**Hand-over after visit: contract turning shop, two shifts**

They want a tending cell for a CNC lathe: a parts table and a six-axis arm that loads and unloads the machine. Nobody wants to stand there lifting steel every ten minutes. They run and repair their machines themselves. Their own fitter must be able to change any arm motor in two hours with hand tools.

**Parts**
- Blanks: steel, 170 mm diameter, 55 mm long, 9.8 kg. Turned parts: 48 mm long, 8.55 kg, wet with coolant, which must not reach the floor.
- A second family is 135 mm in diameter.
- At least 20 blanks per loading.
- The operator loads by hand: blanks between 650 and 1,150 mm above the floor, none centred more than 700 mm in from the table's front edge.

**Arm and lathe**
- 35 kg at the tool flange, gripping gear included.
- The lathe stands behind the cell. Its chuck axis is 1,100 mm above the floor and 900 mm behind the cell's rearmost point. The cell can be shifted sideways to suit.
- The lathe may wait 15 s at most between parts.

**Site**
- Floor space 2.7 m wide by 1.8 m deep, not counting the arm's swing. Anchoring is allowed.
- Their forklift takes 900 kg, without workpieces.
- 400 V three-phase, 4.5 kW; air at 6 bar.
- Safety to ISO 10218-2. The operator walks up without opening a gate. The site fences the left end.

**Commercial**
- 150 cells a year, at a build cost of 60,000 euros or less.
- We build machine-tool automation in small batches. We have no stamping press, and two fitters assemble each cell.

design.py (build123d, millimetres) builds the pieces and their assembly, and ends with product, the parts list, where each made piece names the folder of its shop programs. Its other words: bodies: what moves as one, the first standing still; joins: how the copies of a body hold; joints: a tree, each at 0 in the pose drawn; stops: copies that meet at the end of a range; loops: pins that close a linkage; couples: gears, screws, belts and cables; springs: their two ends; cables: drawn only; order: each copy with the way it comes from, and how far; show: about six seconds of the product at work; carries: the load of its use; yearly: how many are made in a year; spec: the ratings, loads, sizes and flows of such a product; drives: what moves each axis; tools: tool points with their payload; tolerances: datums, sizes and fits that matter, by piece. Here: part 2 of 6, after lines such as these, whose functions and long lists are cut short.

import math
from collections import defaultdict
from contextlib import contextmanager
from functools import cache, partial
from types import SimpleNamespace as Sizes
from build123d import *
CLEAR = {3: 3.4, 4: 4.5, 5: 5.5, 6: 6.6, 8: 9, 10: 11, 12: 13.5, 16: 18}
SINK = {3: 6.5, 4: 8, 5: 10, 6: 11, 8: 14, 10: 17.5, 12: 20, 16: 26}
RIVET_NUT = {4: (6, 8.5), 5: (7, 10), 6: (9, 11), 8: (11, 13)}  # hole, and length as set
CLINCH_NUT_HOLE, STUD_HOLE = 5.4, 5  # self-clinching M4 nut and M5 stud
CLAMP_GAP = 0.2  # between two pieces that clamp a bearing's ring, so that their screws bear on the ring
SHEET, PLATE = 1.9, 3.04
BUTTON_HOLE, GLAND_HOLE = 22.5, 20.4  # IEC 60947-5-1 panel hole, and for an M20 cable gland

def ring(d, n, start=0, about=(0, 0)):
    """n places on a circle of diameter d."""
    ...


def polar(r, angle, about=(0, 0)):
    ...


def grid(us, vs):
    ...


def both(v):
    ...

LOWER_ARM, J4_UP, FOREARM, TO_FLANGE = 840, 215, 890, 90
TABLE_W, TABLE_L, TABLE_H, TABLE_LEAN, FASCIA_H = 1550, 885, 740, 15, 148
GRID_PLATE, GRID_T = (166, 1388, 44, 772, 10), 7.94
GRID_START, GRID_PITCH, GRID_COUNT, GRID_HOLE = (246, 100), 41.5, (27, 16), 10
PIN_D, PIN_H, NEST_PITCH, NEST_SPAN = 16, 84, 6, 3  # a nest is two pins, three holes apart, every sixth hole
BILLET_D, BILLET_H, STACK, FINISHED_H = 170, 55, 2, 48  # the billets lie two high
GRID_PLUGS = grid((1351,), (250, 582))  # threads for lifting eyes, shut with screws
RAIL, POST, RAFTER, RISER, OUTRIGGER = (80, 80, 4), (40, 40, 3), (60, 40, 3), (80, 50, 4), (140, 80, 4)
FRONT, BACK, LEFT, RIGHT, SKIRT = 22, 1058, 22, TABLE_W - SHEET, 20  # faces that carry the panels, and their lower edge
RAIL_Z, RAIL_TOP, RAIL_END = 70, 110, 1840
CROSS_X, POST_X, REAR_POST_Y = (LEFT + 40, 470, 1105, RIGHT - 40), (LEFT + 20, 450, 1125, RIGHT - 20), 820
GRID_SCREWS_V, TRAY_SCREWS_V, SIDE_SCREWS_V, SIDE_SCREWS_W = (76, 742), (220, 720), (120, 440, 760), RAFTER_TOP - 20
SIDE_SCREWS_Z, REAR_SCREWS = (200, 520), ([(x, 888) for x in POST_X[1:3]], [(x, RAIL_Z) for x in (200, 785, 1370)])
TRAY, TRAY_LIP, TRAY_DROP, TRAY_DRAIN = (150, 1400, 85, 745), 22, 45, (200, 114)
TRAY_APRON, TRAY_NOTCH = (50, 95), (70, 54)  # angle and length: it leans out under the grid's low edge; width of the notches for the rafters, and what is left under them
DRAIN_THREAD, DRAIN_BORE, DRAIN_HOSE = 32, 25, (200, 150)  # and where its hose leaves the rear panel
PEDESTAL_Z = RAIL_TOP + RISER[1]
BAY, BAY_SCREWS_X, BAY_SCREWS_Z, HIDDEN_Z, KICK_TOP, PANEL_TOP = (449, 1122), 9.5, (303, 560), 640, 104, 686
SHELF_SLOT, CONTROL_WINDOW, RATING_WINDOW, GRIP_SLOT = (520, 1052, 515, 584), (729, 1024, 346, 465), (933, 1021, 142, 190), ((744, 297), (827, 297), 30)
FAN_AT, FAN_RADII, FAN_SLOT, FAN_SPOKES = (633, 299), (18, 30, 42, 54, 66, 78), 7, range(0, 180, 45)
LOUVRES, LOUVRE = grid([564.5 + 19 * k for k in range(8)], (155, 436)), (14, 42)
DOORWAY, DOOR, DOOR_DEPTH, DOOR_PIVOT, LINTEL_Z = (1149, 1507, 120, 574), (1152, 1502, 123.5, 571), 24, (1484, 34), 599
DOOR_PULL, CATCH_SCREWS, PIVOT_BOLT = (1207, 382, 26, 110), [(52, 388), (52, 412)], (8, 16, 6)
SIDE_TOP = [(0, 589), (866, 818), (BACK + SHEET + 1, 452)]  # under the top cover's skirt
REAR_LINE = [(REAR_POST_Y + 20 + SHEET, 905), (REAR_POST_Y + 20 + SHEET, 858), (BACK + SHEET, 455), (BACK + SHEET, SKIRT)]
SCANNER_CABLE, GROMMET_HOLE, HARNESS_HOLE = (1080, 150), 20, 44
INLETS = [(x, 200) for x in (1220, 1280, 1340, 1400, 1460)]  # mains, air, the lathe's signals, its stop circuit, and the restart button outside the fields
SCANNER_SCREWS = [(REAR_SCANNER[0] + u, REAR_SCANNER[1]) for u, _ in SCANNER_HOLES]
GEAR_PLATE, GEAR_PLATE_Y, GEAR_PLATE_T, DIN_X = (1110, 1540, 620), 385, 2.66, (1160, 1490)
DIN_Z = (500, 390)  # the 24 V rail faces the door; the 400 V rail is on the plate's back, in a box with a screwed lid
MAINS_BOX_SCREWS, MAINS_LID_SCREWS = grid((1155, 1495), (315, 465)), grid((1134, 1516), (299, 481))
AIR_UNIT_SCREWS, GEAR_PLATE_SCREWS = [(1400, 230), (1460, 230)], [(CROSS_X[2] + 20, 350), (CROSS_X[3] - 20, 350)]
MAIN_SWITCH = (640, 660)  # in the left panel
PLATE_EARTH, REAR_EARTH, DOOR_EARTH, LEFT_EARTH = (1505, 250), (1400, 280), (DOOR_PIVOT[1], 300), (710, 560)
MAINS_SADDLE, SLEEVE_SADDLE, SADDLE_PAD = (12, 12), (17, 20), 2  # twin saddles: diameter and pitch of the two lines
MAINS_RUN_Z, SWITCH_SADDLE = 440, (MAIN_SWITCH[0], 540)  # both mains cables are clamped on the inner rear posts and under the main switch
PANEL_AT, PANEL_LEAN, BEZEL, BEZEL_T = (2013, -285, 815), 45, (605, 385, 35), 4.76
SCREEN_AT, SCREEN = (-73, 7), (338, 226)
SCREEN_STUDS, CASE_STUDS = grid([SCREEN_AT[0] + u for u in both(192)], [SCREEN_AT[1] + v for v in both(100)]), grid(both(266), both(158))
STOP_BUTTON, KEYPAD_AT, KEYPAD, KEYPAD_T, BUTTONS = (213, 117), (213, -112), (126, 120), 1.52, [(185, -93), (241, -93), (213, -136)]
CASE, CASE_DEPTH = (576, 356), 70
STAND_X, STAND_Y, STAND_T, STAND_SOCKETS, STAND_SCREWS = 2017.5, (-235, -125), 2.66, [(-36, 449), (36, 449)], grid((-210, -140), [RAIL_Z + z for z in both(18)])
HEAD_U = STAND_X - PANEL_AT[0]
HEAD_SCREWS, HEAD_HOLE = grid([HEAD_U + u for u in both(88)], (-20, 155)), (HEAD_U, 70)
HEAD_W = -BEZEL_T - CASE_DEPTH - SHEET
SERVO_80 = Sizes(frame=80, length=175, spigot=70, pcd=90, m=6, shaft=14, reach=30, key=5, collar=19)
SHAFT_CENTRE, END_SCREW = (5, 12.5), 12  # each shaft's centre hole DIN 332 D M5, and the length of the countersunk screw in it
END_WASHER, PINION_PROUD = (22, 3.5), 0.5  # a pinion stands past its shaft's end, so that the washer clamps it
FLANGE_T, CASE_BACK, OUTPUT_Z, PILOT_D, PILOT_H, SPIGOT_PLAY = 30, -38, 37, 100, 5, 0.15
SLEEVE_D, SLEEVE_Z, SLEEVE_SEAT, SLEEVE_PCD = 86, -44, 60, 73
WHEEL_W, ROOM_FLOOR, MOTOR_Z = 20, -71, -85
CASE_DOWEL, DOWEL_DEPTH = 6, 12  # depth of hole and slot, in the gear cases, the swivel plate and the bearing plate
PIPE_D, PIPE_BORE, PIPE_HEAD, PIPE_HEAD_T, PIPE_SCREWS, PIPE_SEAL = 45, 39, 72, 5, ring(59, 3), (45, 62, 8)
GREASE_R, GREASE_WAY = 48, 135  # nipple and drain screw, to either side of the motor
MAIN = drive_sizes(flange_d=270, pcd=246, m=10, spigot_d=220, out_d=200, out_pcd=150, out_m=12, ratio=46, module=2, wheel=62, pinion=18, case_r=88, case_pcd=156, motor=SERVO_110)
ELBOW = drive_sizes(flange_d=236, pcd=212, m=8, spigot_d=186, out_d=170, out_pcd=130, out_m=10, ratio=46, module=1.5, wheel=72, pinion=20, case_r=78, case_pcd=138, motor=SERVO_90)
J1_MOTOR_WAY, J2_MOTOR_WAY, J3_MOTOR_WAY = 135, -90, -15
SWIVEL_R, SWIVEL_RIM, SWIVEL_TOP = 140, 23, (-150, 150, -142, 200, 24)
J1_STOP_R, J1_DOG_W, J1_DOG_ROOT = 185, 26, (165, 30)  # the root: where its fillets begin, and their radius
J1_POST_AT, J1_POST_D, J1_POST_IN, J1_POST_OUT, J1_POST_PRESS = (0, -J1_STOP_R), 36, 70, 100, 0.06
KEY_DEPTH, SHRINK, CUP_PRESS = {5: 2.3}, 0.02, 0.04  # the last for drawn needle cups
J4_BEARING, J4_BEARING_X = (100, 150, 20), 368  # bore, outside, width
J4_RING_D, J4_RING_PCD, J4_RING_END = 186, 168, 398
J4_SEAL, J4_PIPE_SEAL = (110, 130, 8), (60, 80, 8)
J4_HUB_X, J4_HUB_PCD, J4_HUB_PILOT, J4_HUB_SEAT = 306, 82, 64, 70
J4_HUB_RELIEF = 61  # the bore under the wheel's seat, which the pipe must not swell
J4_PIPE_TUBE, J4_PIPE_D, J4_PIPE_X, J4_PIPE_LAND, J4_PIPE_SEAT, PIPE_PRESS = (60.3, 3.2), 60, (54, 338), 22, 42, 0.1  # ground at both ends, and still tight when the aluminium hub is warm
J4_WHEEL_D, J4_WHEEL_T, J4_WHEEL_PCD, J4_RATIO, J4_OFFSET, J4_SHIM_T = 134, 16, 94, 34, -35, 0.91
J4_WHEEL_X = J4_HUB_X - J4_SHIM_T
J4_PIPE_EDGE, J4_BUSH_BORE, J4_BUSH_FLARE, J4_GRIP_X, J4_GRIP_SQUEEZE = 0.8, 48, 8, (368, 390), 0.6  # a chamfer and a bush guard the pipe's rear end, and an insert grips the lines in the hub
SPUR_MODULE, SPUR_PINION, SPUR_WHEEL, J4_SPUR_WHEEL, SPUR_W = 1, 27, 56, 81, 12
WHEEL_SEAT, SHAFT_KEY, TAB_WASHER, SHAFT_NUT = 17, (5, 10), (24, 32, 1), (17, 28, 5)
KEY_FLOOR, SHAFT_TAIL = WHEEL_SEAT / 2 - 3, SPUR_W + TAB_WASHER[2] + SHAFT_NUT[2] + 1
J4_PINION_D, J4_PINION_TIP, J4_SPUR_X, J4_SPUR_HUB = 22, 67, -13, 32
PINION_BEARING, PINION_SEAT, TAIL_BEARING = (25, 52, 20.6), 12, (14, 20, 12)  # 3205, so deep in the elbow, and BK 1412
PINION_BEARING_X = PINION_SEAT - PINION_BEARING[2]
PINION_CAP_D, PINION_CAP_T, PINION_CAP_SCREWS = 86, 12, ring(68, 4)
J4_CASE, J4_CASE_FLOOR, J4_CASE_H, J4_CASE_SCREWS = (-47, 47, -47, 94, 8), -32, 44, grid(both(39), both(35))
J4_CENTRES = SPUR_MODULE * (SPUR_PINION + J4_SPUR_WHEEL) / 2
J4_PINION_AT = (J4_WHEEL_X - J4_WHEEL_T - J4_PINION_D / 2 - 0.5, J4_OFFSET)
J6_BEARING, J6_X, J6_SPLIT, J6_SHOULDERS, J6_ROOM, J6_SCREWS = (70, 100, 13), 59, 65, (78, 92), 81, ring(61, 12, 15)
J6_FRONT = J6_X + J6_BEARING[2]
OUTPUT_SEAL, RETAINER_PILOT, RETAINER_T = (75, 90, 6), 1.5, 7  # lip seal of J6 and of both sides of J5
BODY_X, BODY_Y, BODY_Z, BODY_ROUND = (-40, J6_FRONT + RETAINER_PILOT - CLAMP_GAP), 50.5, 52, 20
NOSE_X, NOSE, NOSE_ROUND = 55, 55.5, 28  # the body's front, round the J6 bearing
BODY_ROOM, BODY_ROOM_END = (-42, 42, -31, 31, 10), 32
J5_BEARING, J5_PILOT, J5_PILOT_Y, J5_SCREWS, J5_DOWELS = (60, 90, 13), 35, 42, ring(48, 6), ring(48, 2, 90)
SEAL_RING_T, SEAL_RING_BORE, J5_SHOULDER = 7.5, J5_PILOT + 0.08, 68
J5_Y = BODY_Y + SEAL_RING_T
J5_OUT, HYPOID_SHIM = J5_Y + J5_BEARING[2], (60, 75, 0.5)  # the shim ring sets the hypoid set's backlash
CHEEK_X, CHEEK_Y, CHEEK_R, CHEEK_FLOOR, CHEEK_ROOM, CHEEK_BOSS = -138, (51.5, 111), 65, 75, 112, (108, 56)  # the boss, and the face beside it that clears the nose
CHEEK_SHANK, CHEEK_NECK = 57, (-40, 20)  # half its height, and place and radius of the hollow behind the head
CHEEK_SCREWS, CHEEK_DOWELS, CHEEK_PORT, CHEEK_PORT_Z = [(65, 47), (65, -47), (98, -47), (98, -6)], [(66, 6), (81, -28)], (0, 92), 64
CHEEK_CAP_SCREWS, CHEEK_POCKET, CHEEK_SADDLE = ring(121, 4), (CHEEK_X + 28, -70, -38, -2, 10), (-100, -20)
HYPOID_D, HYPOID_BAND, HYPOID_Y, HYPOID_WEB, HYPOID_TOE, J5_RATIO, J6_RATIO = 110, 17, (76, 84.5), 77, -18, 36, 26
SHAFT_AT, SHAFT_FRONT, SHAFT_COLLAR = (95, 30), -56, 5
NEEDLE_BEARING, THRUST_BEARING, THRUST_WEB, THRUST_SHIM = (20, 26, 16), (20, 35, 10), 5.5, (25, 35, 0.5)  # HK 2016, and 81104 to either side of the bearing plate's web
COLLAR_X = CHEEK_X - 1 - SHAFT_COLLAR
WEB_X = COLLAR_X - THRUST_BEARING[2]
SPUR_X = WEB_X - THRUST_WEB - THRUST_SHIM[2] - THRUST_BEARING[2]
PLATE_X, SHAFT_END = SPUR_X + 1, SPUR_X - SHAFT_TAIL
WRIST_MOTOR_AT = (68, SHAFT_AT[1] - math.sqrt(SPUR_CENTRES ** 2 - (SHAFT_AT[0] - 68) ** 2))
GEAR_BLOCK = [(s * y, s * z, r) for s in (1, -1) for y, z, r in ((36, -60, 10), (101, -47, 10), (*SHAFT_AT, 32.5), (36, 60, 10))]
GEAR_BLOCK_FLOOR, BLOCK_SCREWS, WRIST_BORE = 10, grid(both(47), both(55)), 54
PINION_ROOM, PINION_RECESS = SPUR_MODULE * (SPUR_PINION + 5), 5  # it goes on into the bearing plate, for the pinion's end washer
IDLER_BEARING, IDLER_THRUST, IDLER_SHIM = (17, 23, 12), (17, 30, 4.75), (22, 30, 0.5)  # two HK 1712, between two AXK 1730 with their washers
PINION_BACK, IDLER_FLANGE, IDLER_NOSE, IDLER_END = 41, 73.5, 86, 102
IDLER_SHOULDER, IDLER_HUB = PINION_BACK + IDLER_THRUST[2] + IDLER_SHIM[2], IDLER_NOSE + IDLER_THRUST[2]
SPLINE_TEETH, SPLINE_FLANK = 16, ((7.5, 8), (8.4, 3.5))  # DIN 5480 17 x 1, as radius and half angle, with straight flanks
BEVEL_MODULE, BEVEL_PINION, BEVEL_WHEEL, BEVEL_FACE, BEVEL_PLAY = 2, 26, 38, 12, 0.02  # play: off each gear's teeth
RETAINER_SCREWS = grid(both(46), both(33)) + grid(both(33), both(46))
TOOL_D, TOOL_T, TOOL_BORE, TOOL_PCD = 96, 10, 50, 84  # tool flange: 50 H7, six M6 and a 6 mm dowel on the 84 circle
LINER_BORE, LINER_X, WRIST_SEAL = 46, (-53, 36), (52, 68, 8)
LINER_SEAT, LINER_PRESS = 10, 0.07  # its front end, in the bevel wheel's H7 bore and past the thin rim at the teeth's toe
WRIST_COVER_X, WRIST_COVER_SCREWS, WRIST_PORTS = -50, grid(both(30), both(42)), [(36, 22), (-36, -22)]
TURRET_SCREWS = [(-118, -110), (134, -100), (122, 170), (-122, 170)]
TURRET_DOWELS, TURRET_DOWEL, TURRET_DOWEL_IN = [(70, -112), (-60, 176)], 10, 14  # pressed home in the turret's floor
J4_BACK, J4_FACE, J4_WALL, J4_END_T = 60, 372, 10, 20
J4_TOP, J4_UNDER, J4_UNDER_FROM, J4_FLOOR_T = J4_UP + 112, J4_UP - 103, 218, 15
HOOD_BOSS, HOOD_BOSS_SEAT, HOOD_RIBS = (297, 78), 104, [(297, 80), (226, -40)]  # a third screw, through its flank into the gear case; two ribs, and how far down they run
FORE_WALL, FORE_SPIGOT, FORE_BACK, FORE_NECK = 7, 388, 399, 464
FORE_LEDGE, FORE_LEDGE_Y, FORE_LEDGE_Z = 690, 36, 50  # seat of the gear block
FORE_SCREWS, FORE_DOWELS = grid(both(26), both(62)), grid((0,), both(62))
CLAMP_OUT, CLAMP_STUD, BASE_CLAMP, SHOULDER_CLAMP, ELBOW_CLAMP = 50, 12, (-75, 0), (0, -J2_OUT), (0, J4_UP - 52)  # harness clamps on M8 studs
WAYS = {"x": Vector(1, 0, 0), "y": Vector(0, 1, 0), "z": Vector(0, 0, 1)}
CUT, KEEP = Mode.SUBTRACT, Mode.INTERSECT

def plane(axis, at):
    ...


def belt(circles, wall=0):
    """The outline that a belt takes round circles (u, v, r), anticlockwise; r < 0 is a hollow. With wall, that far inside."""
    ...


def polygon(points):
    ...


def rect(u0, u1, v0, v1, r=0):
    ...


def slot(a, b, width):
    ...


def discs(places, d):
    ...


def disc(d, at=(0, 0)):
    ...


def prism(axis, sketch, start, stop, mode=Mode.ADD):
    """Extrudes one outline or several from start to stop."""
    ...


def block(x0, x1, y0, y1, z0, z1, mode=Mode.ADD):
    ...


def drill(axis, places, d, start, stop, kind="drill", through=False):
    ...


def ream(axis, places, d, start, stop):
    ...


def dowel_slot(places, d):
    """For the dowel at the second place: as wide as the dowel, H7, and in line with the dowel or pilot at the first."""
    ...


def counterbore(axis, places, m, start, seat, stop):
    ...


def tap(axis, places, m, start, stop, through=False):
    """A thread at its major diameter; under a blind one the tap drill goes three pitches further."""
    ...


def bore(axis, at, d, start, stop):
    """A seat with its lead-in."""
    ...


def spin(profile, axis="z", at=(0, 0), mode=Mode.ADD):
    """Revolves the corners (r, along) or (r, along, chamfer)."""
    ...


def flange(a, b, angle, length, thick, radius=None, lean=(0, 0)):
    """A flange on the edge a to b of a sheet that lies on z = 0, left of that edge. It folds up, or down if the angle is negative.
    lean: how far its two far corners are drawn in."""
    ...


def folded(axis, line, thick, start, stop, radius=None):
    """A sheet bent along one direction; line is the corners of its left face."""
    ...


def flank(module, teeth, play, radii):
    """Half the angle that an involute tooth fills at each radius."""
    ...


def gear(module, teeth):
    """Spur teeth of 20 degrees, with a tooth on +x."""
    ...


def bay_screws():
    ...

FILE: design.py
def grid_place(column, row):
    return GRID_START[0] + column * GRID_PITCH, GRID_START[1] + row * GRID_PITCH


def make_grid_plate():
    columns, rows = GRID_COUNT
    drains = [slot(*[polar(reach, 45 + 90 * (c % 2), grid_place(c + 0.5, r + 0.5)) for reach in both(12)], 6) for c in range(columns) for r in range(0, rows, 2)]
    holes = discs([grid_place(*k) for k in grid(range(columns), range(rows))], GRID_HOLE) + discs(grid(POST_X[1:3], GRID_SCREWS_V), CLEAR[6])
    with BuildPart() as part:
        prism("z", Face(rect(*GRID_PLATE).outer_wire(), [hole.outer_wire() for hole in holes + drains]), 0, GRID_T)
        tap("z", GRID_PLUGS, 8, GRID_T, 0, through=True)
    return part.part


def make_locating_pin():
    spigot = GRID_HOLE / 2 - 0.1
    with BuildPart() as pin:
        spin([(0, 0.5 - GRID_T), (spigot, 0.5 - GRID_T, 0.8), (spigot, 0), (PIN_D / 2, 0), (PIN_D / 2, PIN_H, 2), (0, PIN_H)])
        drill("z", [(0, 0)], 8, PIN_H, PIN_H - 8)
    return pin.part


def workpiece(height):
    with BuildPart() as part:
        spin([(0, 0), (BILLET_D / 2, 0, 1), (BILLET_D / 2, height, 1), (0, height)])
    return part.part


def make_billet():
    return workpiece(BILLET_H)


def make_finished_part():
    return workpiece(FINISHED_H)


def make_drip_tray():
    """Its corners and screws are sealed with mastic"""
    (u0, u1, v0, v1), (angle, length), (notch, under), bend = TRAY, TRAY_APRON, TRAY_NOTCH, 2 * SHEET
    a, b, c, d = (u0 + bend, v0 + bend), (u1 - bend, v0 + bend), (u1 - bend, v1 - bend), (u0 + bend, v1 - bend)
    lip = TRAY_LIP - bend
    ahead = -lip / math.tan(math.radians(angle))
    with BuildPart() as pan:
        prism("z", polygon([a, b, c, d]), 0, SHEET)
        flange(a, b, angle, length, SHEET)
        flange(b, c, 90, lip, SHEET, lean=(ahead, 0))
        flange(c, d, 90, lip, SHEET)
        flange(d, a, 90, lip, SHEET, lean=(0, ahead))
        with Locations(Pos(0, a[1], bend) * Rot(-angle, 0, 0)), Locations(*[(x, -under - length / 2) for x in POST_X[1:3]]):
            Box(notch, length, 4 * bend, mode=CUT)
        drill("z", grid(POST_X[1:3], TRAY_SCREWS_V), CLEAR[6], 0, SHEET)
        drill("z", [TRAY_DRAIN], DRAIN_THREAD + 0.5, 0, SHEET)
    return pan.part


# ---------------------------------------------------------------- Panels
def side_screws(x):
    """On the right, the cheek stands in front of the lowest corner."""
    return grid((FRONT + POST[1] / 2, REAR_POST_Y), SIDE_SCREWS_Z)[x == RIGHT:]


def corner_panel(line, x):
    """Wraps round a front corner post at x."""
    folded("z", line, SHEET, SKIRT, SIDE_TOP[1][1])
    block(0, TABLE_W, 0, FRONT + 1, PANEL_TOP, 900, CUT)
    prism("x", polygon([*SIDE_TOP, (BACK + 10, 900), (0, 900)]), x - 12, x + 12, CUT)
    drill("x", side_screws(x), CLEAR[6], x - 3, x + 3)


def make_left_panel():
    with BuildPart() as panel:
        corner_panel([(LEFT, BACK + SHEET), (LEFT, FRONT), (BAY[0] - 2, FRONT)], LEFT)
        drill("y", [(POST_X[1] - BAY_SCREWS_X, HIDDEN_Z)], CLEAR[6], FRONT, FRONT - SHEET)
        drill("x", [MAIN_SWITCH], BUTTON_HOLE, LEFT, LEFT - SHEET)
        drill("x", [LEFT_EARTH, *saddle_holes(MAINS_SADDLE, SWITCH_SADDLE)], STUD_HOLE, LEFT, LEFT - SHEET)
    return panel.part


def make_right_panel():
    with BuildPart() as panel:
        corner_panel([(BAY[1] + 2, FRONT), (RIGHT, FRONT), (RIGHT, BACK + SHEET)], RIGHT)
        block(RIGHT - 4, TABLE_W, 0, BACK + 10, 0, RAIL_TOP + 2, CUT)
        prism("x", rect(470, 650, RAIL_TOP - 10, PEDESTAL_Z - 2, 8), RIGHT, TABLE_W, CUT)  # cable way
        prism("y", rect(*DOORWAY, 4), FRONT, FRONT - SHEET, CUT)
        drill("y", [(POST_X[2] + BAY_SCREWS_X, HIDDEN_Z)], CLEAR[6], FRONT, FRONT - SHEET)
    return panel.part


def make_rear_panel():
    with BuildPart() as panel:
        folded("x", REAR_LINE, SHEET, LEFT, RIGHT)
        drill("y", REAR_SCREWS[0], CLEAR[6], REAR_POST_Y, REAR_POST_Y + 30)
        drill("y", REAR_SCREWS[1] + SCANNER_SCREWS, CLEAR[6], BACK, BACK + SHEET)
        drill("y", INLETS, GLAND_HOLE, BACK, BACK + SHEET)
        drill("y", [DRAIN_HOSE], DRAIN_THREAD + 4, BACK, BACK + SHEET)
        drill("y", [REAR_EARTH], STUD_HOLE, BACK, BACK + SHEET)
        drill("y", [SCANNER_CABLE], GROMMET_HOLE, BACK, BACK + SHEET)
        prism("y", [slot((600, z), (900, z), 8) for z in range(260, 400, 20)], BACK, BACK + SHEET, CUT)  # the controller's air outlet
    return panel.part


def make_controller_cover():
    with BuildSketch() as grille:
        with Locations(FAN_AT):
            for r in FAN_RADII[::-1]:
                Circle(r + FAN_SLOT / 2)
                Circle(r - FAN_SLOT / 2, mode=CUT)
            for spoke in FAN_SPOKES:
                Rectangle(200, 5, rotation=spoke, mode=CUT)
    openings = [rect(*SHELF_SLOT, 4), rect(*CONTROL_WINDOW, 3), rect(*RATING_WINDOW, 3), slot(*GRIP_SLOT), *[rect(*around(at, LOUVRE), 2) for at in LOUVRES], *grille.faces()]
    with BuildPart() as cover:
        prism("y", rect(*BAY, KICK_TOP + 2, 620, 2), FRONT, FRONT - SHEET)
        prism("y", openings + discs(grid(bay_screws(), BAY_SCREWS_Z), CLEAR[6]), FRONT, FRONT - SHEET, CUT)
    return cover.part


def make_kick_plate():
    with BuildPart() as plate:
        prism("y", rect(*BAY, SKIRT, KICK_TOP, 2), FRONT, FRONT - SHEET)
        drill("y", grid(bay_screws(), (RAIL_Z,)), CLEAR[6], FRONT, FRONT - SHEET)
    return plate.part


def tray(u0, u1, v0, v1, depth):
    """A sheet on z = 0 with four flanges up, to these outer sizes."""
    bend = 2 * SHEET
    points = [(u0 + bend, v0 + bend), (u1 - bend, v0 + bend), (u1 - bend, v1 - bend), (u0 + bend, v1 - bend)]
    prism("z", polygon(points), 0, SHEET)
    for a, b in zip(points, points[1:] + points[:1]):
        flange(a, b, 90, depth - bend, SHEET)


def make_door():
    """Face down: its y is the cabinet's -z."""
    x0, x1, z0, z1 = DOOR
    x, z, width, height = DOOR_PULL
    with BuildPart() as door:
        tray(x0, x1, -z1, -z0, DOOR_DEPTH)
        prism("z", rect(x - width / 2, x + width / 2, -z - height / 2, -z + height / 2, 8), 0, SHEET, CUT)
        drill("y", [(DOOR_PIVOT[0], DOOR_PIVOT[1] - FRONT + SHEET)], PIVOT_BOLT[0] + 0.3, -z1, -z0)
        drill("x", [(-DOOR_EARTH[1], DOOR_EARTH[0] - FRONT + SHEET)], STUD_HOLE, x1, x1 - SHEET)
    return door.part


def din_screws():
    return grid((DIN_X[0] + 10, DIN_X[1] - 10), DIN_Z)


def make_switchgear_plate():
    x0, x1, top = GEAR_PLATE
    with BuildPart() as plate:
        folded("x", [(GEAR_PLATE_Y - 60, RAIL_TOP + GEAR_PLATE_T), (GEAR_PLATE_Y, RAIL_TOP + GEAR_PLATE_T), (GEAR_PLATE_Y, top)], GEAR_PLATE_T, x0, x1)
        drill("z", GEAR_PLATE_SCREWS, CLEAR[8], RAIL_TOP, RAIL_TOP + GEAR_PLATE_T)
        drill("y", din_screws() + AIR_UNIT_SCREWS + MAINS_BOX_SCREWS, RIVET_NUT[5][0], GEAR_PLATE_Y, GEAR_PLATE_Y + GEAR_PLATE_T)
        drill("y", [PLATE_EARTH], STUD_HOLE, GEAR_PLATE_Y, GEAR_PLATE_Y + GEAR_PLATE_T)
        prism("y", slot((1200, 200), (1320, 200), 60), GEAR_PLATE_Y, GEAR_PLATE_Y + GEAR_PLATE_T, CUT)
    return plate.part


# ---------------------------------------------------------------- Operator panel
def make_panel_post():
    half, front, back = OUTRIGGER[0] / 2, STAND_Y[0] + STAND_T, STAND_Y[1]
    top = PANEL_AT[2] + STAND_Y[0] - PANEL_AT[1] + (HEAD_W - PLATE) * math.sqrt(2)
    with BuildPart() as part:
        folded("z", [(-half, back), (-half, front), (half, front), (half, back)], STAND_T, SKIRT, top + 120)
        prism("x", polygon([(STAND_Y[0], top), (STAND_Y[0] + 6, top), (STAND_Y[0] + 6, top + 6), (back, top + back - STAND_Y[0]), (back, top + 120), (STAND_Y[0], top + 120)]), -100, 100, CUT)
        drill("x", STAND_SCREWS, CLEAR[8], -100, 100)
        drill("y", STAND_SOCKETS, BUTTON_HOLE, STAND_Y[0], front)
    return part.part


def make_post_head():
    with BuildPart() as part:
        prism("z", rect(HEAD_U - 102, HEAD_U + 102, -35, 170, 8), HEAD_W - PLATE, HEAD_W)
        drill("z", [HEAD_HOLE], 40, HEAD_W - PLATE, HEAD_W)
        drill("z", HEAD_SCREWS, RIVET_NUT[6][0], HEAD_W, HEAD_W - PLATE)
    return part.part


def make_panel_case():
    with BuildPart() as case:
        tray(*both(CASE[0] / 2), *both(CASE[1] / 2), CASE_DEPTH + SHEET - 0.3)
        drill("z", [HEAD_HOLE], 40, 0, SHEET)
        drill("z", HEAD_SCREWS, CLEAR[6], 0, SHEET)
        drill("z", CASE_STUDS, CLEAR[5], 0, SHEET)
    return case.part


def around(at, size, more=0):
    return at[0] - size[0] / 2 - more, at[0] + size[0] / 2 + more, at[1] - size[1] / 2 - more, at[1] + size[1] / 2 + more


def make_bezel():
    with BuildPart() as bezel:
        prism("z", rect(*around((0, 0), BEZEL), BEZEL[2]), -BEZEL_T, 0)
        prism("z", rect(*around(SCREEN_AT, SCREEN, 0.5), 3), -BEZEL_T, 0, CUT)
        drill("z", [STOP_BUTTON, *BUTTONS], BUTTON_HOLE, -BEZEL_T, 0)
        ream("z", SCREEN_STUDS + CASE_STUDS, STUD_HOLE, 0, -BEZEL_T)
    return bezel.part


def make_keypad_plate():
    with BuildPart() as plate:
        prism("z", rect(*around(KEYPAD_AT, KEYPAD), 3), 0, KEYPAD_T)
        drill("z", BUTTONS, BUTTON_HOLE, 0, KEYPAD_T)
    return plate.part


# ---------------------------------------------------------------- Main drives
def keyway(axis, d, width, start, stop, mode=CUT, at=(0, 0)):
    """DIN 6885 keyway of a hub on +u, or the key that fills it."""
    depth = KEY_DEPTH[width] - (0.2 if mode == Mode.ADD else 0)
    prism(axis, rect(at[0], at[0] + d / 2 + depth, at[1] - width / 2, at[1] + width / 2), start, stop, mode)


def servo_outline(motor, relief):
    half = motor.frame / 2
    with BuildSketch() as outline:
        RectangleRounded(motor.frame, motor.frame, half / 5)
        if relief:
            with Locations(*ring(motor.pcd + half / 4, 4, 45)):
                Circle(SINK[motor.m] / 2 + half / 8 + 1, mode=CUT)
    return outline.sketch.face()


def servo_brake(motor):
    """The motor's front: flange on z = 0, spigot, front bearing and brake."""
    back, half = -0.28 * motor.length, motor.frame / 2
    with BuildPart() as brake:
        prism("z", servo_outline(motor, False), 0, -flange_thickness(motor))
        prism("z", servo_outline(motor, True), -flange_thickness(motor), back)
        spin([(0, 0), (motor.spigot / 2, 0), (motor.spigot / 2, 3, 0.5), (0, 3)])
        block(-9, 9, half, half + 9, back + 6, back + 24)
        drill("z", ring(motor.pcd, 4, 45), CLEAR[motor.m], 0, -flange_thickness(motor))
        drill("z", [(0, 0)], motor.collar + 0.1, 3, back)
        drill("z", [(0, 0)], 0.7 * motor.frame, back + 12, back)
    return brake.part


def flange_thickness(motor):
    return {6: 10, 8: 12}[motor.m]


def servo_stator(motor):
    front, back, half = -0.28 * motor.length, -0.82 * motor.length, motor.frame / 2
    with BuildPart() as stator:
        prism("z", servo_outline(motor, True), front, back)
        block(-11, 11, half, half + 11, back + 6, back + 28)
        drill("z", [(0, 0)], 0.55 * motor.frame + 1, front, back + 10)
        drill("z", [(0, 0)], motor.collar + 0.1, back + 10, back)
    return stator.part


def servo_encoder(motor):
    front, r = -0.82 * motor.length, 0.38 * motor.frame
    with BuildPart() as encoder:
        spin([(motor.frame / 4, front), (r, front), (r, -motor.length, 4), (0, -motor.length), (0, front - 14), (motor.frame / 4, front - 14)])
        prism("y", disc(16, (0, front - 12)), r - 3, motor.frame / 2 + 6)
    return encoder.part


def servo_rotor(motor):
    """Shaft with key and tapped centre hole, brake disc, magnets and encoder disc."""
    front, back, r = -0.28 * motor.length, -0.82 * motor.length, motor.collar / 2
    shoulder = motor.reach - pinion_width(motor)
    with BuildPart() as rotor:
        spin([(0, motor.reach), (motor.shaft / 2, motor.reach, 0.5), (motor.shaft / 2, shoulder), (r, shoulder), (r, front + 11.8), (0.33 * motor.frame, front + 11.8),
              (0.33 * motor.frame, front + 4), (r, front + 4), (r, front - 4), (0.275 * motor.frame, front - 4), (0.275 * motor.frame, back + 10.2), (r, back + 10.2), (r, back - 6),
              (0.22 * motor.frame, back - 6), (0.22 * motor.frame, back - 9), (0, back - 9)])
        keyway("z", motor.shaft, motor.key, shoulder + 1, motor.reach - 1, Mode.ADD)
        tap("z", [(0, 0)], SHAFT_CENTRE[0], motor.reach, motor.reach - SHAFT_CENTRE[1])
    return rotor.part


def pinion_width(motor):
    return SPUR_W + 2 if motor.frame == SERVO_80.frame else WHEEL_W + 1


def reducer_case(drive):
    r, room, spigot = drive.flange_d / 2, drive.out_d / 2 + 0.1, (drive.spigot_d - SPIGOT_PLAY) / 2
    with BuildPart() as case:
        spin([(SLEEVE_D / 2 + 0.1, CASE_BACK), (spigot, CASE_BACK, 1), (spigot, 0), (r, 0, 0.5), (r, FLANGE_T, 1), (room, FLANGE_T), (room, 14), (room + 4, 10), (room, 6),
              (room, -20), (SLEEVE_D / 2 + 0.1, -20)])
        counterbore("z", ring(drive.pcd, 12, 15), drive.m, FLANGE_T, FLANGE_T - drive.m, 0)
        drill("z", drive.case_screws, 6, CASE_BACK, CASE_BACK + 16)
        drill("z", drive.case_dowels, CASE_DOWEL, CASE_BACK, CASE_BACK + 10)
    return case.part


def reducer_carrier(drive):
    r, top = drive.out_d / 2, OUTPUT_Z + PILOT_H
    with BuildPart() as carrier:
        spin([(SLEEVE_SEAT / 2 + 0.1, -19.8), (r, -19.8), (r, 6), (r + 4, 10), (r, 14), (r, OUTPUT_Z, 0.5), (PILOT_D / 2, OUTPUT_Z), (PILOT_D / 2, top, 0.8), (PIPE_D / 2, top, 0.5),
              (PIPE_D / 2, 20), (SLEEVE_SEAT / 2 + 0.1, 20)])
        drill("z", drive.out_holes, drive.out_m, OUTPUT_Z, OUTPUT_Z - 24)
        drill("z", PIPE_SCREWS, 4, top, top - 10)
    return carrier.part


def reducer_sleeve():
    inner = PIPE_D / 2 + 2
    with BuildPart() as sleeve:
        spin([(inner, SLEEVE_Z - 8), (SLEEVE_SEAT / 2, SLEEVE_Z - 8, 0.5), (SLEEVE_SEAT / 2, SLEEVE_Z), (SLEEVE_D / 2, SLEEVE_Z), (SLEEVE_D / 2, -20.2), (SLEEVE_SEAT / 2, -20.2), (SLEEVE_SEAT / 2, 19.8), (inner, 19.8)])
        drill("z", ring(SLEEVE_PCD, 6), 5, SLEEVE_Z, SLEEVE_Z + 14)
    return sleeve.part


def centre_gear(drive):
    back = SLEEVE_Z - WHEEL_W
    with BuildPart() as wheel:
        prism("z", gear(drive.module, drive.wheel), back, SLEEVE_Z)
        bore("z", (0, 0), SLEEVE_SEAT, SLEEVE_Z, back)
        counterbore("z", ring(SLEEVE_PCD, 6), 5, back, back + 5.5, SLEEVE_Z)
    return wheel.part


def motor_pinion(module, teeth, motor):
    """Slides onto the motor's keyed shaft, H6 on h6. The end washer clamps it against the shoulder."""
    shoulder, end = motor.reach - pinion_width(motor), motor.reach + PINION_PROUD
    with BuildPart() as pinion:
        prism("z", gear(module, teeth), shoulder, end)
        bore("z", (0, 0), motor.shaft, shoulder, end)
        keyway("z", motor.shaft, motor.key, shoulder, end)
    return pinion.part


def make_main_centre_gear():
    return centre_gear(MAIN)


def make_elbow_centre_gear():
    return centre_gear(ELBOW)


def make_main_pinion():
    return motor_pinion(MAIN.module, MAIN.pinion, MAIN.motor)


def make_elbow_pinion():
    return motor_pinion(ELBOW.module, ELBOW.pinion, ELBOW.motor)


def make_wrist_pinion():
    return motor_pinion(SPUR_MODULE, SPUR_PINION, SERVO_80)


def make_cable_pipe():
    top = OUTPUT_Z + PILOT_H
    with BuildPart() as pipe:
        spin([(PIPE_BORE / 2, MOTOR_Z - 2, 1), (PIPE_D / 2 - 0.05, MOTOR_Z - 2, 1), (PIPE_D / 2 - 0.05, top), (PIPE_HEAD / 2, top), (PIPE_HEAD / 2, top + PIPE_HEAD_T, 1), (PIPE_BORE / 2, top + PIPE_HEAD_T, 1)])
        drill("z", PIPE_SCREWS, CLEAR[4], top + PIPE_HEAD_T, top)
    return pipe.part

def gear_room(drive, motor_at, mouth, floor, face):
    """The room for centre gear and pinion, the seal's seat and the motor's face."""
    motor, way = drive.motor, math.copysign(1, face - floor)
    turn = math.degrees(math.atan2(motor_at[1], motor_at[0]))
    drill("z", [(0, 0)], drive.module * (drive.wheel + 2) + 4, mouth, floor)
    drill("z", [motor_at], drive.module * (drive.pinion + 2) + 4, mouth, face - way * 3.5)
    bore("z", (0, 0), PIPE_SEAL[1], floor, floor + way * PIPE_SEAL[2])
    drill("z", [(0, 0)], PIPE_D + 2, floor + way * PIPE_SEAL[2], face)
    bore("z", motor_at, motor.spigot, face, face - way * 3.5)
    screws = ring(motor.pcd, 4, 45 + turn, motor_at)
    tap("z", screws[1:3], motor.m, face, floor, through=True)
    tap("z", screws[::3], motor.m, face, floor - way * 2)
    tap("z", [polar(GREASE_R, turn + a) for a in both(GREASE_WAY)], 6, face, floor, through=True)


def gear_case_outline(drive):
    lug = drive.motor.frame / 2 - 12
    return belt([(0, 0, drive.case_r), (drive.centres + lug, -lug, 12), (drive.centres + lug, lug, 12)])


def gear_case(drive, clamps=()):
    with BuildPart() as case:
        prism("z", gear_case_outline(drive), CASE_BACK, MOTOR_Z)
        gear_room(drive, (drive.centres, 0), CASE_BACK, ROOM_FLOOR, MOTOR_Z)
        drill("z", drive.case_screws, CLEAR[6], CASE_BACK, MOTOR_Z)
        ream("z", drive.case_dowels[:1], CASE_DOWEL, CASE_BACK, CASE_BACK - DOWEL_DEPTH)
        prism("z", dowel_slot(drive.case_dowels, CASE_DOWEL), CASE_BACK, CASE_BACK - DOWEL_DEPTH, CUT)
        for at in clamps:
            tap("z", [at], 8, MOTOR_Z, MOTOR_Z + CLAMP_STUD + 1)
    return case.part


def make_shoulder_gear_case():
    return gear_case(MAIN, [SHOULDER_CLAMP])


def make_elbow_gear_case():
    return gear_case(ELBOW)


def swivel_outline():
    """Round, with the dog of the J1 stop."""
    half, (root, r) = J1_DOG_W / 2, J1_DOG_ROOT
    return belt([(0, 0, SWIVEL_R), (half + r, root, -r), (0, J1_STOP_R + 1, half), (-half - r, root, -r)])


def make_swivel_plate():
    """The J1 gear case, which carries the turret. The reducer's flange seats under z = 0."""
    top, motor_at = -MOTOR_Z, polar(MAIN.centres, J1_MOTOR_WAY)
    with BuildPart() as plate:
        prism("z", swivel_outline(), 0, top - SWIVEL_RIM)
        prism("z", rect(*SWIVEL_TOP), top - SWIVEL_RIM, top)
        bore("z", (0, 0), MAIN.spigot_d, 0, 1 - CASE_BACK)
        gear_room(MAIN, motor_at, 1 - CASE_BACK, -ROOM_FLOOR, top)
        tap("z", ring(MAIN.pcd, 12), MAIN.m, 0, 18)
        drill("z", TURRET_SCREWS, CLEAR[16], top, top - SWIVEL_RIM)
        ream("z", TURRET_DOWELS[:1], TURRET_DOWEL, top, top - DOWEL_DEPTH)
        prism("z", dowel_slot(TURRET_DOWELS, TURRET_DOWEL), top, top - DOWEL_DEPTH, CUT)
    return plate.part


def make_stop_post():
    """Pressed into the base's pillar; it is drawn by the thread in its head."""
    r = (J1_POST_D + J1_POST_PRESS) / 2
    with BuildPart() as post:
        spin([(0, -J1_POST_IN), (r, -J1_POST_IN, 1), (r, J1_POST_OUT, 1), (0, J1_POST_OUT)])
        tap("z", [(0, 0)], 12, J1_POST_OUT, J1_POST_OUT - 18)
    return post.part


# ---------------------------------------------------------------- Bearings and seals, along z from 0
def bearing_ring(size, outer):
    d, big, width = size
    pitch, ridge = (d + big) / 4, min((big - d) / 9, width / 4)
    track, rim = (pitch + 0.05, big / 2) if outer else (pitch - 0.05, d / 2)
    face = track + (0.45 if outer else -0.45) * ridge
    with BuildPart() as part:
        spin([(rim, 0, 0.3), (face, 0), (track, width / 2 - ridge), (track + ridge, width / 2), (track, width / 2 + ridge), (face, width), (rim, width, 0.3)])
    return part.part


def lip_seal(size):
    d, big, width = size
    with BuildPart() as seal:
        spin([(big / 2, 0, 0.5), (big / 2, width, 0.5), (big / 2 - 2, width), (big / 2 - 2, 2), (d / 2 + 2.5, 2), (d / 2 + 2.5, width - 1), (d / 2 + 1, width - 1), (d / 2, width - 2.5), (d / 2 + 1, 0)])
    return seal.part


# ---------------------------------------------------------------- J4, along the forearm
def make_j4_ring():
    back, lip = J4_FACE + CLAMP_GAP, J4_BEARING_X + J4_BEARING[2]
    with BuildPart() as part:
        spin([(J4_BEARING[1] / 2, back, 0.5), (J4_RING_D / 2, back, 0.5), (J4_RING_D / 2, J4_RING_END, 0.8), (J4_SEAL[1] / 2, J4_RING_END, 0.5), (J4_SEAL[1] / 2, lip), (J4_BEARING[1] / 2, lip)], "x")
        counterbore("x", ring(J4_RING_PCD, 6), 8, J4_RING_END, J4_RING_END - 9, back)
    return part.part


def make_j4_seal_ring():
    """The seal's running face; through it the forearm clamps the bearing's inner ring."""
    inner, outer = J4_BEARING[0] / 2, J4_SEAL[0] / 2
    with BuildPart() as part:
        spin([(inner, FORE_SPIGOT, 0.5), (outer, FORE_SPIGOT, 1), (outer, FORE_BACK, 0.5), (inner, FORE_BACK, 0.5)], "x")
    return part.part


def make_j4_hub():
    seat, back, front, flange_t = J4_BEARING[0] / 2, J4_HUB_X - 8, FORE_SPIGOT - CLAMP_GAP, J4_BEARING_X - J4_HUB_X
    with BuildPart() as hub:
        spin([(J4_HUB_RELIEF / 2, back, 0.5), (J4_HUB_SEAT / 2, back, 0.5), (J4_HUB_SEAT / 2, J4_HUB_X), (seat + 6, J4_HUB_X, 0.5), (seat + 6, J4_BEARING_X, 0.5), (seat, J4_BEARING_X), (seat, front, 0.5),
              (J4_HUB_PILOT / 2, front), (J4_HUB_PILOT / 2, FORE_SPIGOT + 5, 0.5), (WRIST_BORE / 2, FORE_SPIGOT + 5, 1), (WRIST_BORE / 2, J4_PIPE_X[1]), (J4_PIPE_D / 2, J4_PIPE_X[1]),
              (J4_PIPE_D / 2, J4_HUB_X + 1), (J4_HUB_RELIEF / 2, J4_HUB_X)], "x")
        counterbore("x", ring(J4_HUB_PCD, 8, 22.5), 8, back, J4_BEARING_X - flange_t / 2 + 6, front)
        tap("x", ring(J4_WHEEL_PCD, 8), 6, J4_HUB_X, J4_HUB_X + 13)
    return hub.part


def make_j4_shim():
    """Chosen in thickness, so that the hypoid set runs as it was lapped."""
    with BuildPart() as shim:
        prism("x", disc(J4_BEARING[0] + 12), J4_WHEEL_X, J4_HUB_X)
        drill("x", [(0, 0)], J4_HUB_SEAT + 0.5, J4_WHEEL_X, J4_HUB_X)
        drill("x", ring(J4_WHEEL_PCD, 8), CLEAR[6], J4_WHEEL_X, J4_HUB_X)
    return shim.part


def make_j4_pipe():
    """The seal runs on its rear end; its front end is pressed into the hub."""
    (d, wall), (back, front) = J4_PIPE_TUBE, J4_PIPE_X
    land, seat, land_end, seat_end = J4_PIPE_D / 2, (J4_PIPE_D + PIPE_PRESS) / 2, back + J4_PIPE_LAND, front - J4_PIPE_SEAT
    with BuildPart() as pipe:
        spin([(d / 2 - wall, back, J4_PIPE_EDGE), (land, back, 1), (land, land_end), (d / 2, land_end), (d / 2, seat_end), (seat, seat_end), (seat, front, 1), (d / 2 - wall, front)], "x")
    return pipe.part


def make_j4_hypoid_wheel():
    face, r = J4_WHEEL_X - J4_WHEEL_T, J4_WHEEL_D / 2
    with BuildPart() as wheel:
        spin([(J4_HUB_SEAT / 2, J4_WHEEL_X, 0.5), (r, J4_WHEEL_X, 1), (r, face, 1), (r - 14, face), (r - 14, face + 7), (J4_HUB_SEAT / 2, face + 7)], "x")
        drill("x", ring(J4_WHEEL_PCD, 8), CLEAR[6], face + 7, J4_WHEEL_X)
    return wheel.part


def key_slot(front, end, r):
    """For the key of a wheel whose seat begins at front; it runs out at the shaft's end, and takes the tab washer's tongue as well."""
    width, length = SHAFT_KEY
    prism("y", slot((front - SPUR_W + length, 0), (end, 0), width), KEY_FLOOR, r, CUT)


def make_j4_hypoid_pinion():
    """The spur wheel's nut clamps the bearing that takes the thrust of the teeth; its tail runs in a needle cup."""
    r, seat, tail, wheel, thread_end = J4_PINION_D / 2, PINION_BEARING[0] / 2, TAIL_BEARING[0] / 2, WHEEL_SEAT / 2, J4_SPUR_X - SHAFT_TAIL + 0.5
    step, end = PINION_BEARING_X + 0.5, J4_CASE_FLOOR - TAIL_BEARING[2] + 1.5
    with BuildPart() as pinion:
        spin([(0, end), (tail, end, 0.6), (tail, thread_end), (wheel, thread_end, 0.5), (wheel, step), (seat, step, 0.5), (seat, PINION_SEAT), (seat + 2.5, PINION_SEAT), (seat + 2.5, PINION_SEAT + 4),
              (r, PINION_SEAT + 4), (r, J4_PINION_TIP - 9), (r - 2, J4_PINION_TIP), (0, J4_PINION_TIP)], "x")
        key_slot(J4_SPUR_X, thread_end + SHAFT_KEY[0] / 2, wheel)
        block(thread_end, thread_end + SHAFT_KEY[0], KEY_FLOOR, wheel, *both(SHAFT_KEY[0] / 2), CUT)
    return pinion.part


def make_j4_spur_wheel():
    back = J4_SPUR_X - SPUR_W
    with BuildPart() as wheel:
        prism("x", gear(SPUR_MODULE, J4_SPUR_WHEEL), back, J4_SPUR_X)
        prism("x", disc(J4_SPUR_HUB), J4_SPUR_X, PINION_BEARING_X)
        bore("x", (0, 0), WHEEL_SEAT, PINION_BEARING_X, back)
        keyway("x", WHEEL_SEAT, SHAFT_KEY[0], back, PINION_BEARING_X)
    return wheel.part


def make_pinion_cap():
    """Clamps the pinion bearing's outer ring in the elbow, and centres the gear case."""
    r, seat = (PINION_CAP_D - 0.04) / 2, PINION_BEARING[1] / 2
    with BuildPart() as cap:
        spin([(seat - 3, -PINION_CAP_T), (r, -PINION_CAP_T, 0.8), (r, -CLAMP_GAP, 0.4), (seat, -CLAMP_GAP, 0.4), (seat, PINION_BEARING_X), (seat - 3, PINION_BEARING_X)])
        counterbore("z", PINION_CAP_SCREWS, 6, -PINION_CAP_T, 6.5 - PINION_CAP_T, -CLAMP_GAP)
    return cap.part


def make_j4_gear_case():
    """Under the elbow, which closes its rooms at z = 0; the motor hangs from its floor."""
    motor, motor_at, face = SERVO_80, (0, J4_CENTRES), -J4_CASE_H
    screws = ring(motor.pcd, 4, 45, motor_at)
    with BuildPart() as case:
        prism("z", rect(*J4_CASE), 0, face)
        bore("z", (0, 0), PINION_CAP_D, 0, J4_CASE_FLOOR)
        bore("z", (0, 0), TAIL_BEARING[1] - CUP_PRESS, J4_CASE_FLOOR, face)
        drill("z", [motor_at], PINION_ROOM, 0, face + 3.5)
        bore("z", motor_at, motor.spigot, face, face + 3.5)
        tap("z", screws[:2], motor.m, face, face + 12)
        tap("z", screws[2:], motor.m, face, J4_CASE_FLOOR, through=True)
        counterbore("z", J4_CASE_SCREWS, 6, face, face + 6.5, 0)
        tap("y", [(HOOD_BOSS[0] - J4_PINION_AT[0], HOOD_BOSS[1] - J4_UNDER)], 5, J4_CASE[3], J4_CASE[3] - 16)
    return case.part


def under_elbow(places):
    return [(J4_PINION_AT[0] + x, J4_PINION_AT[1] + y) for x, y in places]


# ---------------------------------------------------------------- Wrist
def opposite(places):
    return [*places, *[(-y, -z) for y, z in places]]


def make_gear_block():
    back, front = FORE_LEDGE - FOREARM, PLATE_X
    motors, shafts = opposite([WRIST_MOTOR_AT]), opposite([SHAFT_AT])
    with BuildPart() as part:
        prism("x", belt(GEAR_BLOCK), back, front)
        drill("x", [(0, 0)], WRIST_BORE, back, front)
        drill("x", shafts, SPUR_MODULE * (SPUR_WHEEL + 2) + 1.5, front, back + GEAR_BLOCK_FLOOR)
        drill("x", motors, PINION_ROOM, back + 3.5, front)
        for at in motors:
            bore("x", at, SERVO_80.spigot, back, back + 3.5)
            tap("x", ring(SERVO_80.pcd, 4, 45, at), SERVO_80.m, back, back + 12)
        counterbore("x", BLOCK_SCREWS, 6, back, back + 7, front)
        drill("x", FORE_SCREWS, CLEAR[8], back, front)
        ream("x", FORE_DOWELS, 8, back, front)
    return part.part


def cheek_slots():
    return [dowel_slot(pair, CASE_DOWEL) for pair in zip(*(opposite([at]) for at in CHEEK_DOWELS))]


def make_bearing_plate():
    """Carries both cheeks on dowels, holds each pinion shaft between two thrust bearings, and closes the spur gears' rooms."""
    shafts, room = opposite([SHAFT_AT]), THRUST_BEARING[1] + 1
    with BuildPart() as plate:
        prism("x", belt(GEAR_BLOCK), CHEEK_X, PLATE_X)
        drill("x", [(0, 0)], WRIST_BORE, CHEEK_X, PLATE_X)
        drill("x", shafts, room, CHEEK_X, WEB_X)
        drill("x", shafts, room, PLATE_X, WEB_X - THRUST_WEB)
        drill("x", shafts, THRUST_BEARING[0] + 1, WEB_X, WEB_X - THRUST_WEB)
        drill("x", opposite([WRIST_MOTOR_AT]), PINION_ROOM, PLATE_X, PLATE_X + PINION_RECESS)
        counterbore("x", opposite(CHEEK_SCREWS), 8, PLATE_X, PLATE_X + 9, CHEEK_X)
        ream("x", opposite(CHEEK_DOWELS[:1]), CASE_DOWEL, CHEEK_X, CHEEK_X - DOWEL_DEPTH)
        prism("x", cheek_slots(), CHEEK_X, CHEEK_X - DOWEL_DEPTH, CUT)
        drill("x", FORE_SCREWS, CLEAR[8], CHEEK_X, PLATE_X)
        ream("x", FORE_DOWELS, 8, PLATE_X, PLATE_X + 12)
        tap("x", BLOCK_SCREWS, 6, PLATE_X, PLATE_X + 13)
    return plate.part


def cheek_outline():
    neck, r = CHEEK_NECK
    return belt([(CHEEK_X + 2, 2 - CHEEK_SHANK, 2), (neck, -CHEEK_SHANK - r, -r), (0, 0, CHEEK_R), (neck, CHEEK_SHANK + r, -r), (CHEEK_X + 2, CHEEK_SHANK - 2, 2)])


def sleeve_saddle_screws():
    return [(CHEEK_SADDLE[0], CHEEK_SADDLE[1] + u) for u, _ in saddle_holes(SLEEVE_SADDLE)]


def make_wrist_cheek():
    (inside, outside), (boss, beside) = CHEEK_Y, CHEEK_BOSS
    with BuildPart() as cheek:
        prism("y", cheek_outline(), beside, outside)
        prism("y", disc(boss), inside, beside)
        drill("y", [(0, 0)], CHEEK_ROOM, outside, CHEEK_FLOOR)
        bore("y", (0, 0), J5_BEARING[1] - SHRINK, inside, J5_OUT)
        drill("y", [(0, 0)], J5_BEARING[1] - 10, CHEEK_FLOOR, inside)
        prism("y", rect(*CHEEK_POCKET), beside, outside - 6, CUT)
        tap("y", CHEEK_CAP_SCREWS, 4, outside, outside - 8)
        tap("y", sleeve_saddle_screws(), 5, outside, outside - 10)
        bore("x", SHAFT_AT, NEEDLE_BEARING[1] - CUP_PRESS, CHEEK_X, SHAFT_FRONT)
        drill("x", [SHAFT_AT], NEEDLE_BEARING[0] + 2, SHAFT_FRONT, -34)
        tap("x", CHEEK_SCREWS, 8, CHEEK_X, CHEEK_X + 20)
        ream("x", CHEEK_DOWELS, 6, CHEEK_X, CHEEK_X + 10)
        for s in (-1, 1):
            drill("z", [CHEEK_PORT], 12, s * CHEEK_R, s * CHEEK_PORT_Z)
            tap("z", [CHEEK_PORT], 6, s * CHEEK_PORT_Z, s * (CHEEK_ROOM / 2 - 2), through=True)
    return cheek.part


def make_cheek_cap():
    with BuildPart() as cap:
        prism("y", disc(2 * CHEEK_R), CHEEK_Y[1], CHEEK_Y[1] + SHEET)
        drill("y", CHEEK_CAP_SCREWS, CLEAR[4], CHEEK_Y[1], CHEEK_Y[1] + SHEET)
    return cap.part


def make_j5_seal_ring():
    """The seal's running face. It is ground to the thickness at which the cheek meets its dowels."""
    land, shoulder, pilot = OUTPUT_SEAL[0] / 2, J5_SHOULDER / 2, SEAL_RING_BORE / 2
    with BuildPart() as part:
        spin([(pilot, BODY_Y, 0.4), (land, BODY_Y, 0.4), (land, J5_Y - 0.8, 1), (shoulder, J5_Y - 0.8), (shoulder, J5_Y), (pilot, J5_Y, 0.4)], "y")
        drill("y", J5_SCREWS, CLEAR[5], J5_Y, BODY_Y)
        ream("y", J5_DOWELS, 6, J5_Y, BODY_Y)
    return part.part


def body_outline():
    return rect(-BODY_Y, BODY_Y, -BODY_Z, BODY_Z, BODY_ROUND)


def nose_outline():
    return rect(*both(NOSE), *both(NOSE), NOSE_ROUND)


def make_wrist_body():
    back, front = BODY_X
    with BuildPart() as body:
        prism("x", body_outline(), back, NOSE_X)
        prism("x", nose_outline(), NOSE_X, front)
        prism("x", rect(*BODY_ROOM), back, BODY_ROOM_END, CUT)
        bore("x", (0, 0), J6_BEARING[1], front, J6_X)
        drill("x", [(0, 0)], J6_SHOULDERS[1], J6_X, J6_X - 2)
        drill("x", [(0, 0)], J6_ROOM, J6_X - 2, 12)
        tap("x", RETAINER_SCREWS, 5, front, front - 12)
        tap("x", WRIST_COVER_SCREWS, 4, back, back + 12)
        for s in (-1, 1):
            bore("y", (0, 0), J5_PILOT, s * BODY_Y, s * BODY_ROOM[1])
            tap("y", J5_SCREWS, 5, s * BODY_Y, s * BODY_ROOM[1], through=True)
        ream("y", J5_DOWELS, 6, BODY_Y, BODY_ROOM[1] - 4)
    return body.part


def make_wrist_liner():
    """Pressed into the bevel wheel and sealed in the wrist cover, it shuts the gear room off from the wrist's bore."""
    (back, front), inner, land, seat = LINER_X, LINER_BORE / 2, WRIST_SEAL[0] / 2, (WRIST_SEAL[0] + LINER_PRESS) / 2
    with BuildPart() as liner:
        spin([(inner, back, 0.5), (land, back, 1), (land, front - LINER_SEAT), (seat, front - LINER_SEAT), (seat, front, 1), (inner, front, 0.5)], "x")
    return liner.part


def make_wrist_cover():
    back, front, (d, seat, width) = WRIST_COVER_X, BODY_X[0], WRIST_SEAL
    with BuildPart() as cover:
        prism("x", body_outline(), back, front)
        bore("x", (0, 0), seat, back, back + width)
        drill("x", [(0, 0)], d + 2, back + width, front)
        drill("x", WRIST_COVER_SCREWS, CLEAR[4], back, front)
        tap("x", WRIST_PORTS, 6, front, back, through=True)
    return cover.part


def make_j6_retainer():
    """Its pilot clamps the bearing's outer ring, and centres the seal in its bore."""
    back, front = J6_FRONT + RETAINER_PILOT, J6_FRONT + RETAINER_T
    with BuildPart() as plate:
        prism("x", nose_outline(), back, front)
        prism("x", retainer_pilot(), J6_FRONT, back)
        bore("x", (0, 0), OUTPUT_SEAL[1], front, J6_FRONT)
        drill("x", RETAINER_SCREWS, CLEAR[5], front, back)
    return plate.part


def retainer_pilot():
    return disc(J6_BEARING[1] - 0.06)


def make_tool_flange():
    """The seal runs on its shoulder."""
    seat, shoulder, back, plate = J6_BEARING[0] / 2, OUTPUT_SEAL[0] / 2, J6_SPLIT + CLAMP_GAP, TO_FLANGE - TOOL_T
    with BuildPart() as part:
        spin([(TOOL_BORE / 2, back, 0.5), (seat, back, 0.5), (seat, J6_FRONT), (shoulder, J6_FRONT, 0.5), (shoulder, plate), (TOOL_D / 2, plate, 0.5), (TOOL_D / 2, TO_FLANGE, 0.5), (TOOL_BORE / 2, TO_FLANGE, 0.5)], "x")
        counterbore("x", J6_SCREWS, 4, TO_FLANGE, TO_FLANGE - 7, back)
        tap("x", ring(TOOL_PCD, 6), 6, TO_FLANGE, plate, through=True)
        ream("x", [polar(TOOL_PCD / 2, 90)], 6, TO_FLANGE, plate)
    return part.part


def j5_hub():
    """The corners from the pilot in the wrist body, over the bearing's seat, to the shoulder that clamps its inner ring."""
    seat, back, shoulder = J5_BEARING[0] / 2, J5_Y + CLAMP_GAP, J5_OUT + HYPOID_SHIM[2]
    return [(J5_PILOT / 2, J5_PILOT_Y, 0.5), (J5_PILOT / 2, back), (seat, back, 0.5), (seat, shoulder), (J5_SHOULDER / 2, shoulder)]


def make_j5_hypoid_wheel():
    """Its dowel holes go through the soft web. Wheel, seal ring and wrist body are screwed together on the bench, reamed in one pass, and kept as a marked set."""
    (low, high), r = HYPOID_Y, HYPOID_D / 2
    with BuildPart() as wheel:
        spin([(0, J5_PILOT_Y), *j5_hub(), (J5_SHOULDER / 2, low), (r, low), (r, high, 0.8), (r - HYPOID_BAND, high), (31, high - 2), (29.5, HYPOID_WEB), (0, HYPOID_WEB)], "y")
        drill("y", J5_SCREWS, CLEAR[5], HYPOID_WEB, J5_Y)
        drill("y", J5_DOWELS, 6, J5_Y, HYPOID_WEB)
    return wheel.part


def spline():
    (root, wide), (tip, narrow) = SPLINE_FLANK
    return polygon([polar(r, k * 360 / SPLINE_TEETH + a) for k in range(SPLINE_TEETH) for r, a in ((root, -wide), (tip, -narrow), (tip, narrow), (root, wide))])


def make_j6_hypoid_wheel():
    """Cupped over the idler sleeve's nose, so that its teeth lie around the outer needle bearing."""
    (low, high), cup = HYPOID_Y, IDLER_THRUST[1] / 2 + 0.6
    with BuildPart() as wheel:
        spin([(0, IDLER_HUB), (cup, IDLER_HUB), (cup, low + 3), (30, low + 3), (30, low), (HYPOID_D / 2, low), (HYPOID_D / 2, high, 0.8), (20, high), (20, IDLER_END, 0.8), (0, IDLER_END)], "y")
        prism("y", spline(), IDLER_HUB, IDLER_END, CUT)
    return wheel.part


def make_hypoid_shaft():
    """Along x; the pinion is cut on its end, a collar backs the thrust bearing's whole washer, and the nut clamps the spur wheel to a shoulder."""
    r, collar, seat = NEEDLE_BEARING[0] / 2, THRUST_BEARING[1] / 2, WHEEL_SEAT / 2
    with BuildPart() as shaft:
        spin([(0, HYPOID_TOE), (r - 1, HYPOID_TOE), (r, HYPOID_TOE - 8), (r, COLLAR_X + SHAFT_COLLAR), (collar, COLLAR_X + SHAFT_COLLAR, 0.5), (collar, COLLAR_X), (r, COLLAR_X),
              (r, SPUR_X, 0.2), (seat, SPUR_X), (seat, SHAFT_END, 0.6), (0, SHAFT_END)], "x")
        key_slot(SPUR_X, SHAFT_END, r)
    return shaft.part


def make_shaft_key():
    """From the wheel's back, at x = 0."""
    width, length = SHAFT_KEY
    with BuildPart() as key:
        block(0, length, KEY_FLOOR, KEY_FLOOR + width, *both(width / 2))
    return key.part


def make_wrist_wheel():
    back = SPUR_X - SPUR_W
    with BuildPart() as wheel:
        prism("x", gear(SPUR_MODULE, SPUR_WHEEL), back, SPUR_X)
        bore("x", (0, 0), WHEEL_SEAT, SPUR_X, back)
        keyway("x", WHEEL_SEAT, SHAFT_KEY[0], back, SPUR_X)
    return wheel.part


def make_idler_sleeve():
    seat, nose = (IDLER_BEARING[1] - CUP_PRESS) / 2, IDLER_THRUST[1] / 2
    with BuildPart() as sleeve:
        spin([(nose + 0.3, J5_PILOT_Y, 0.4), *j5_hub(), (J5_SHOULDER / 2, IDLER_FLANGE), (nose, IDLER_FLANGE), (nose, IDLER_NOSE, 0.3), (seat, IDLER_NOSE, 0.4), (seat, IDLER_SHOULDER, 0.4), (nose + 0.3, IDLER_SHOULDER)], "y")
        drill("y", J5_SCREWS, CLEAR[5], IDLER_FLANGE, J5_Y + CLAMP_GAP)
    return sleeve.part


def bevel_teeth(teeth, mate, axis, start=0):
    """Straight teeth with the cones' apex at the origin. Returns the root's corners (r, along) at toe and heel."""
    m, cone = BEVEL_MODULE, math.atan2(teeth, mate)
    length, back = m * math.hypot(teeth, mate) / 2, m * teeth / 2 / math.cos(cone)
    toe, heights = 1 - BEVEL_FACE / length, (-1.5 * m, -0.9 * m, 0, 0.95 * m)
    widths = [(back + h) * math.radians(a) for h, a in zip(heights, flank(m, 2 * back / m, BEVEL_PLAY, [back + h for h in heights]))]
    at = lambda h: (length * math.sin(cone) + h * math.cos(cone), length * math.cos(cone) - h * math.sin(cone))
    out = plane(axis, 0).x_dir
    heel = [out * at(h)[0] + WAYS[axis] * at(h)[1] + WAYS[axis].cross(out) * w * s for s in (-1, 1) for h, w in list(zip(heights, widths))[::-s]]
    tooth = Solid.make_loft([Wire.make_polygon([p * f for p in heel]) for f in (toe + 0.002, 0.998)], True)
    add([tooth.rotate(Axis((0, 0, 0), WAYS[axis]), (start + k) * 360 / teeth) for k in range(teeth)])
    return tuple(v * toe for v in at(-1.25 * m)), at(-1.25 * m)
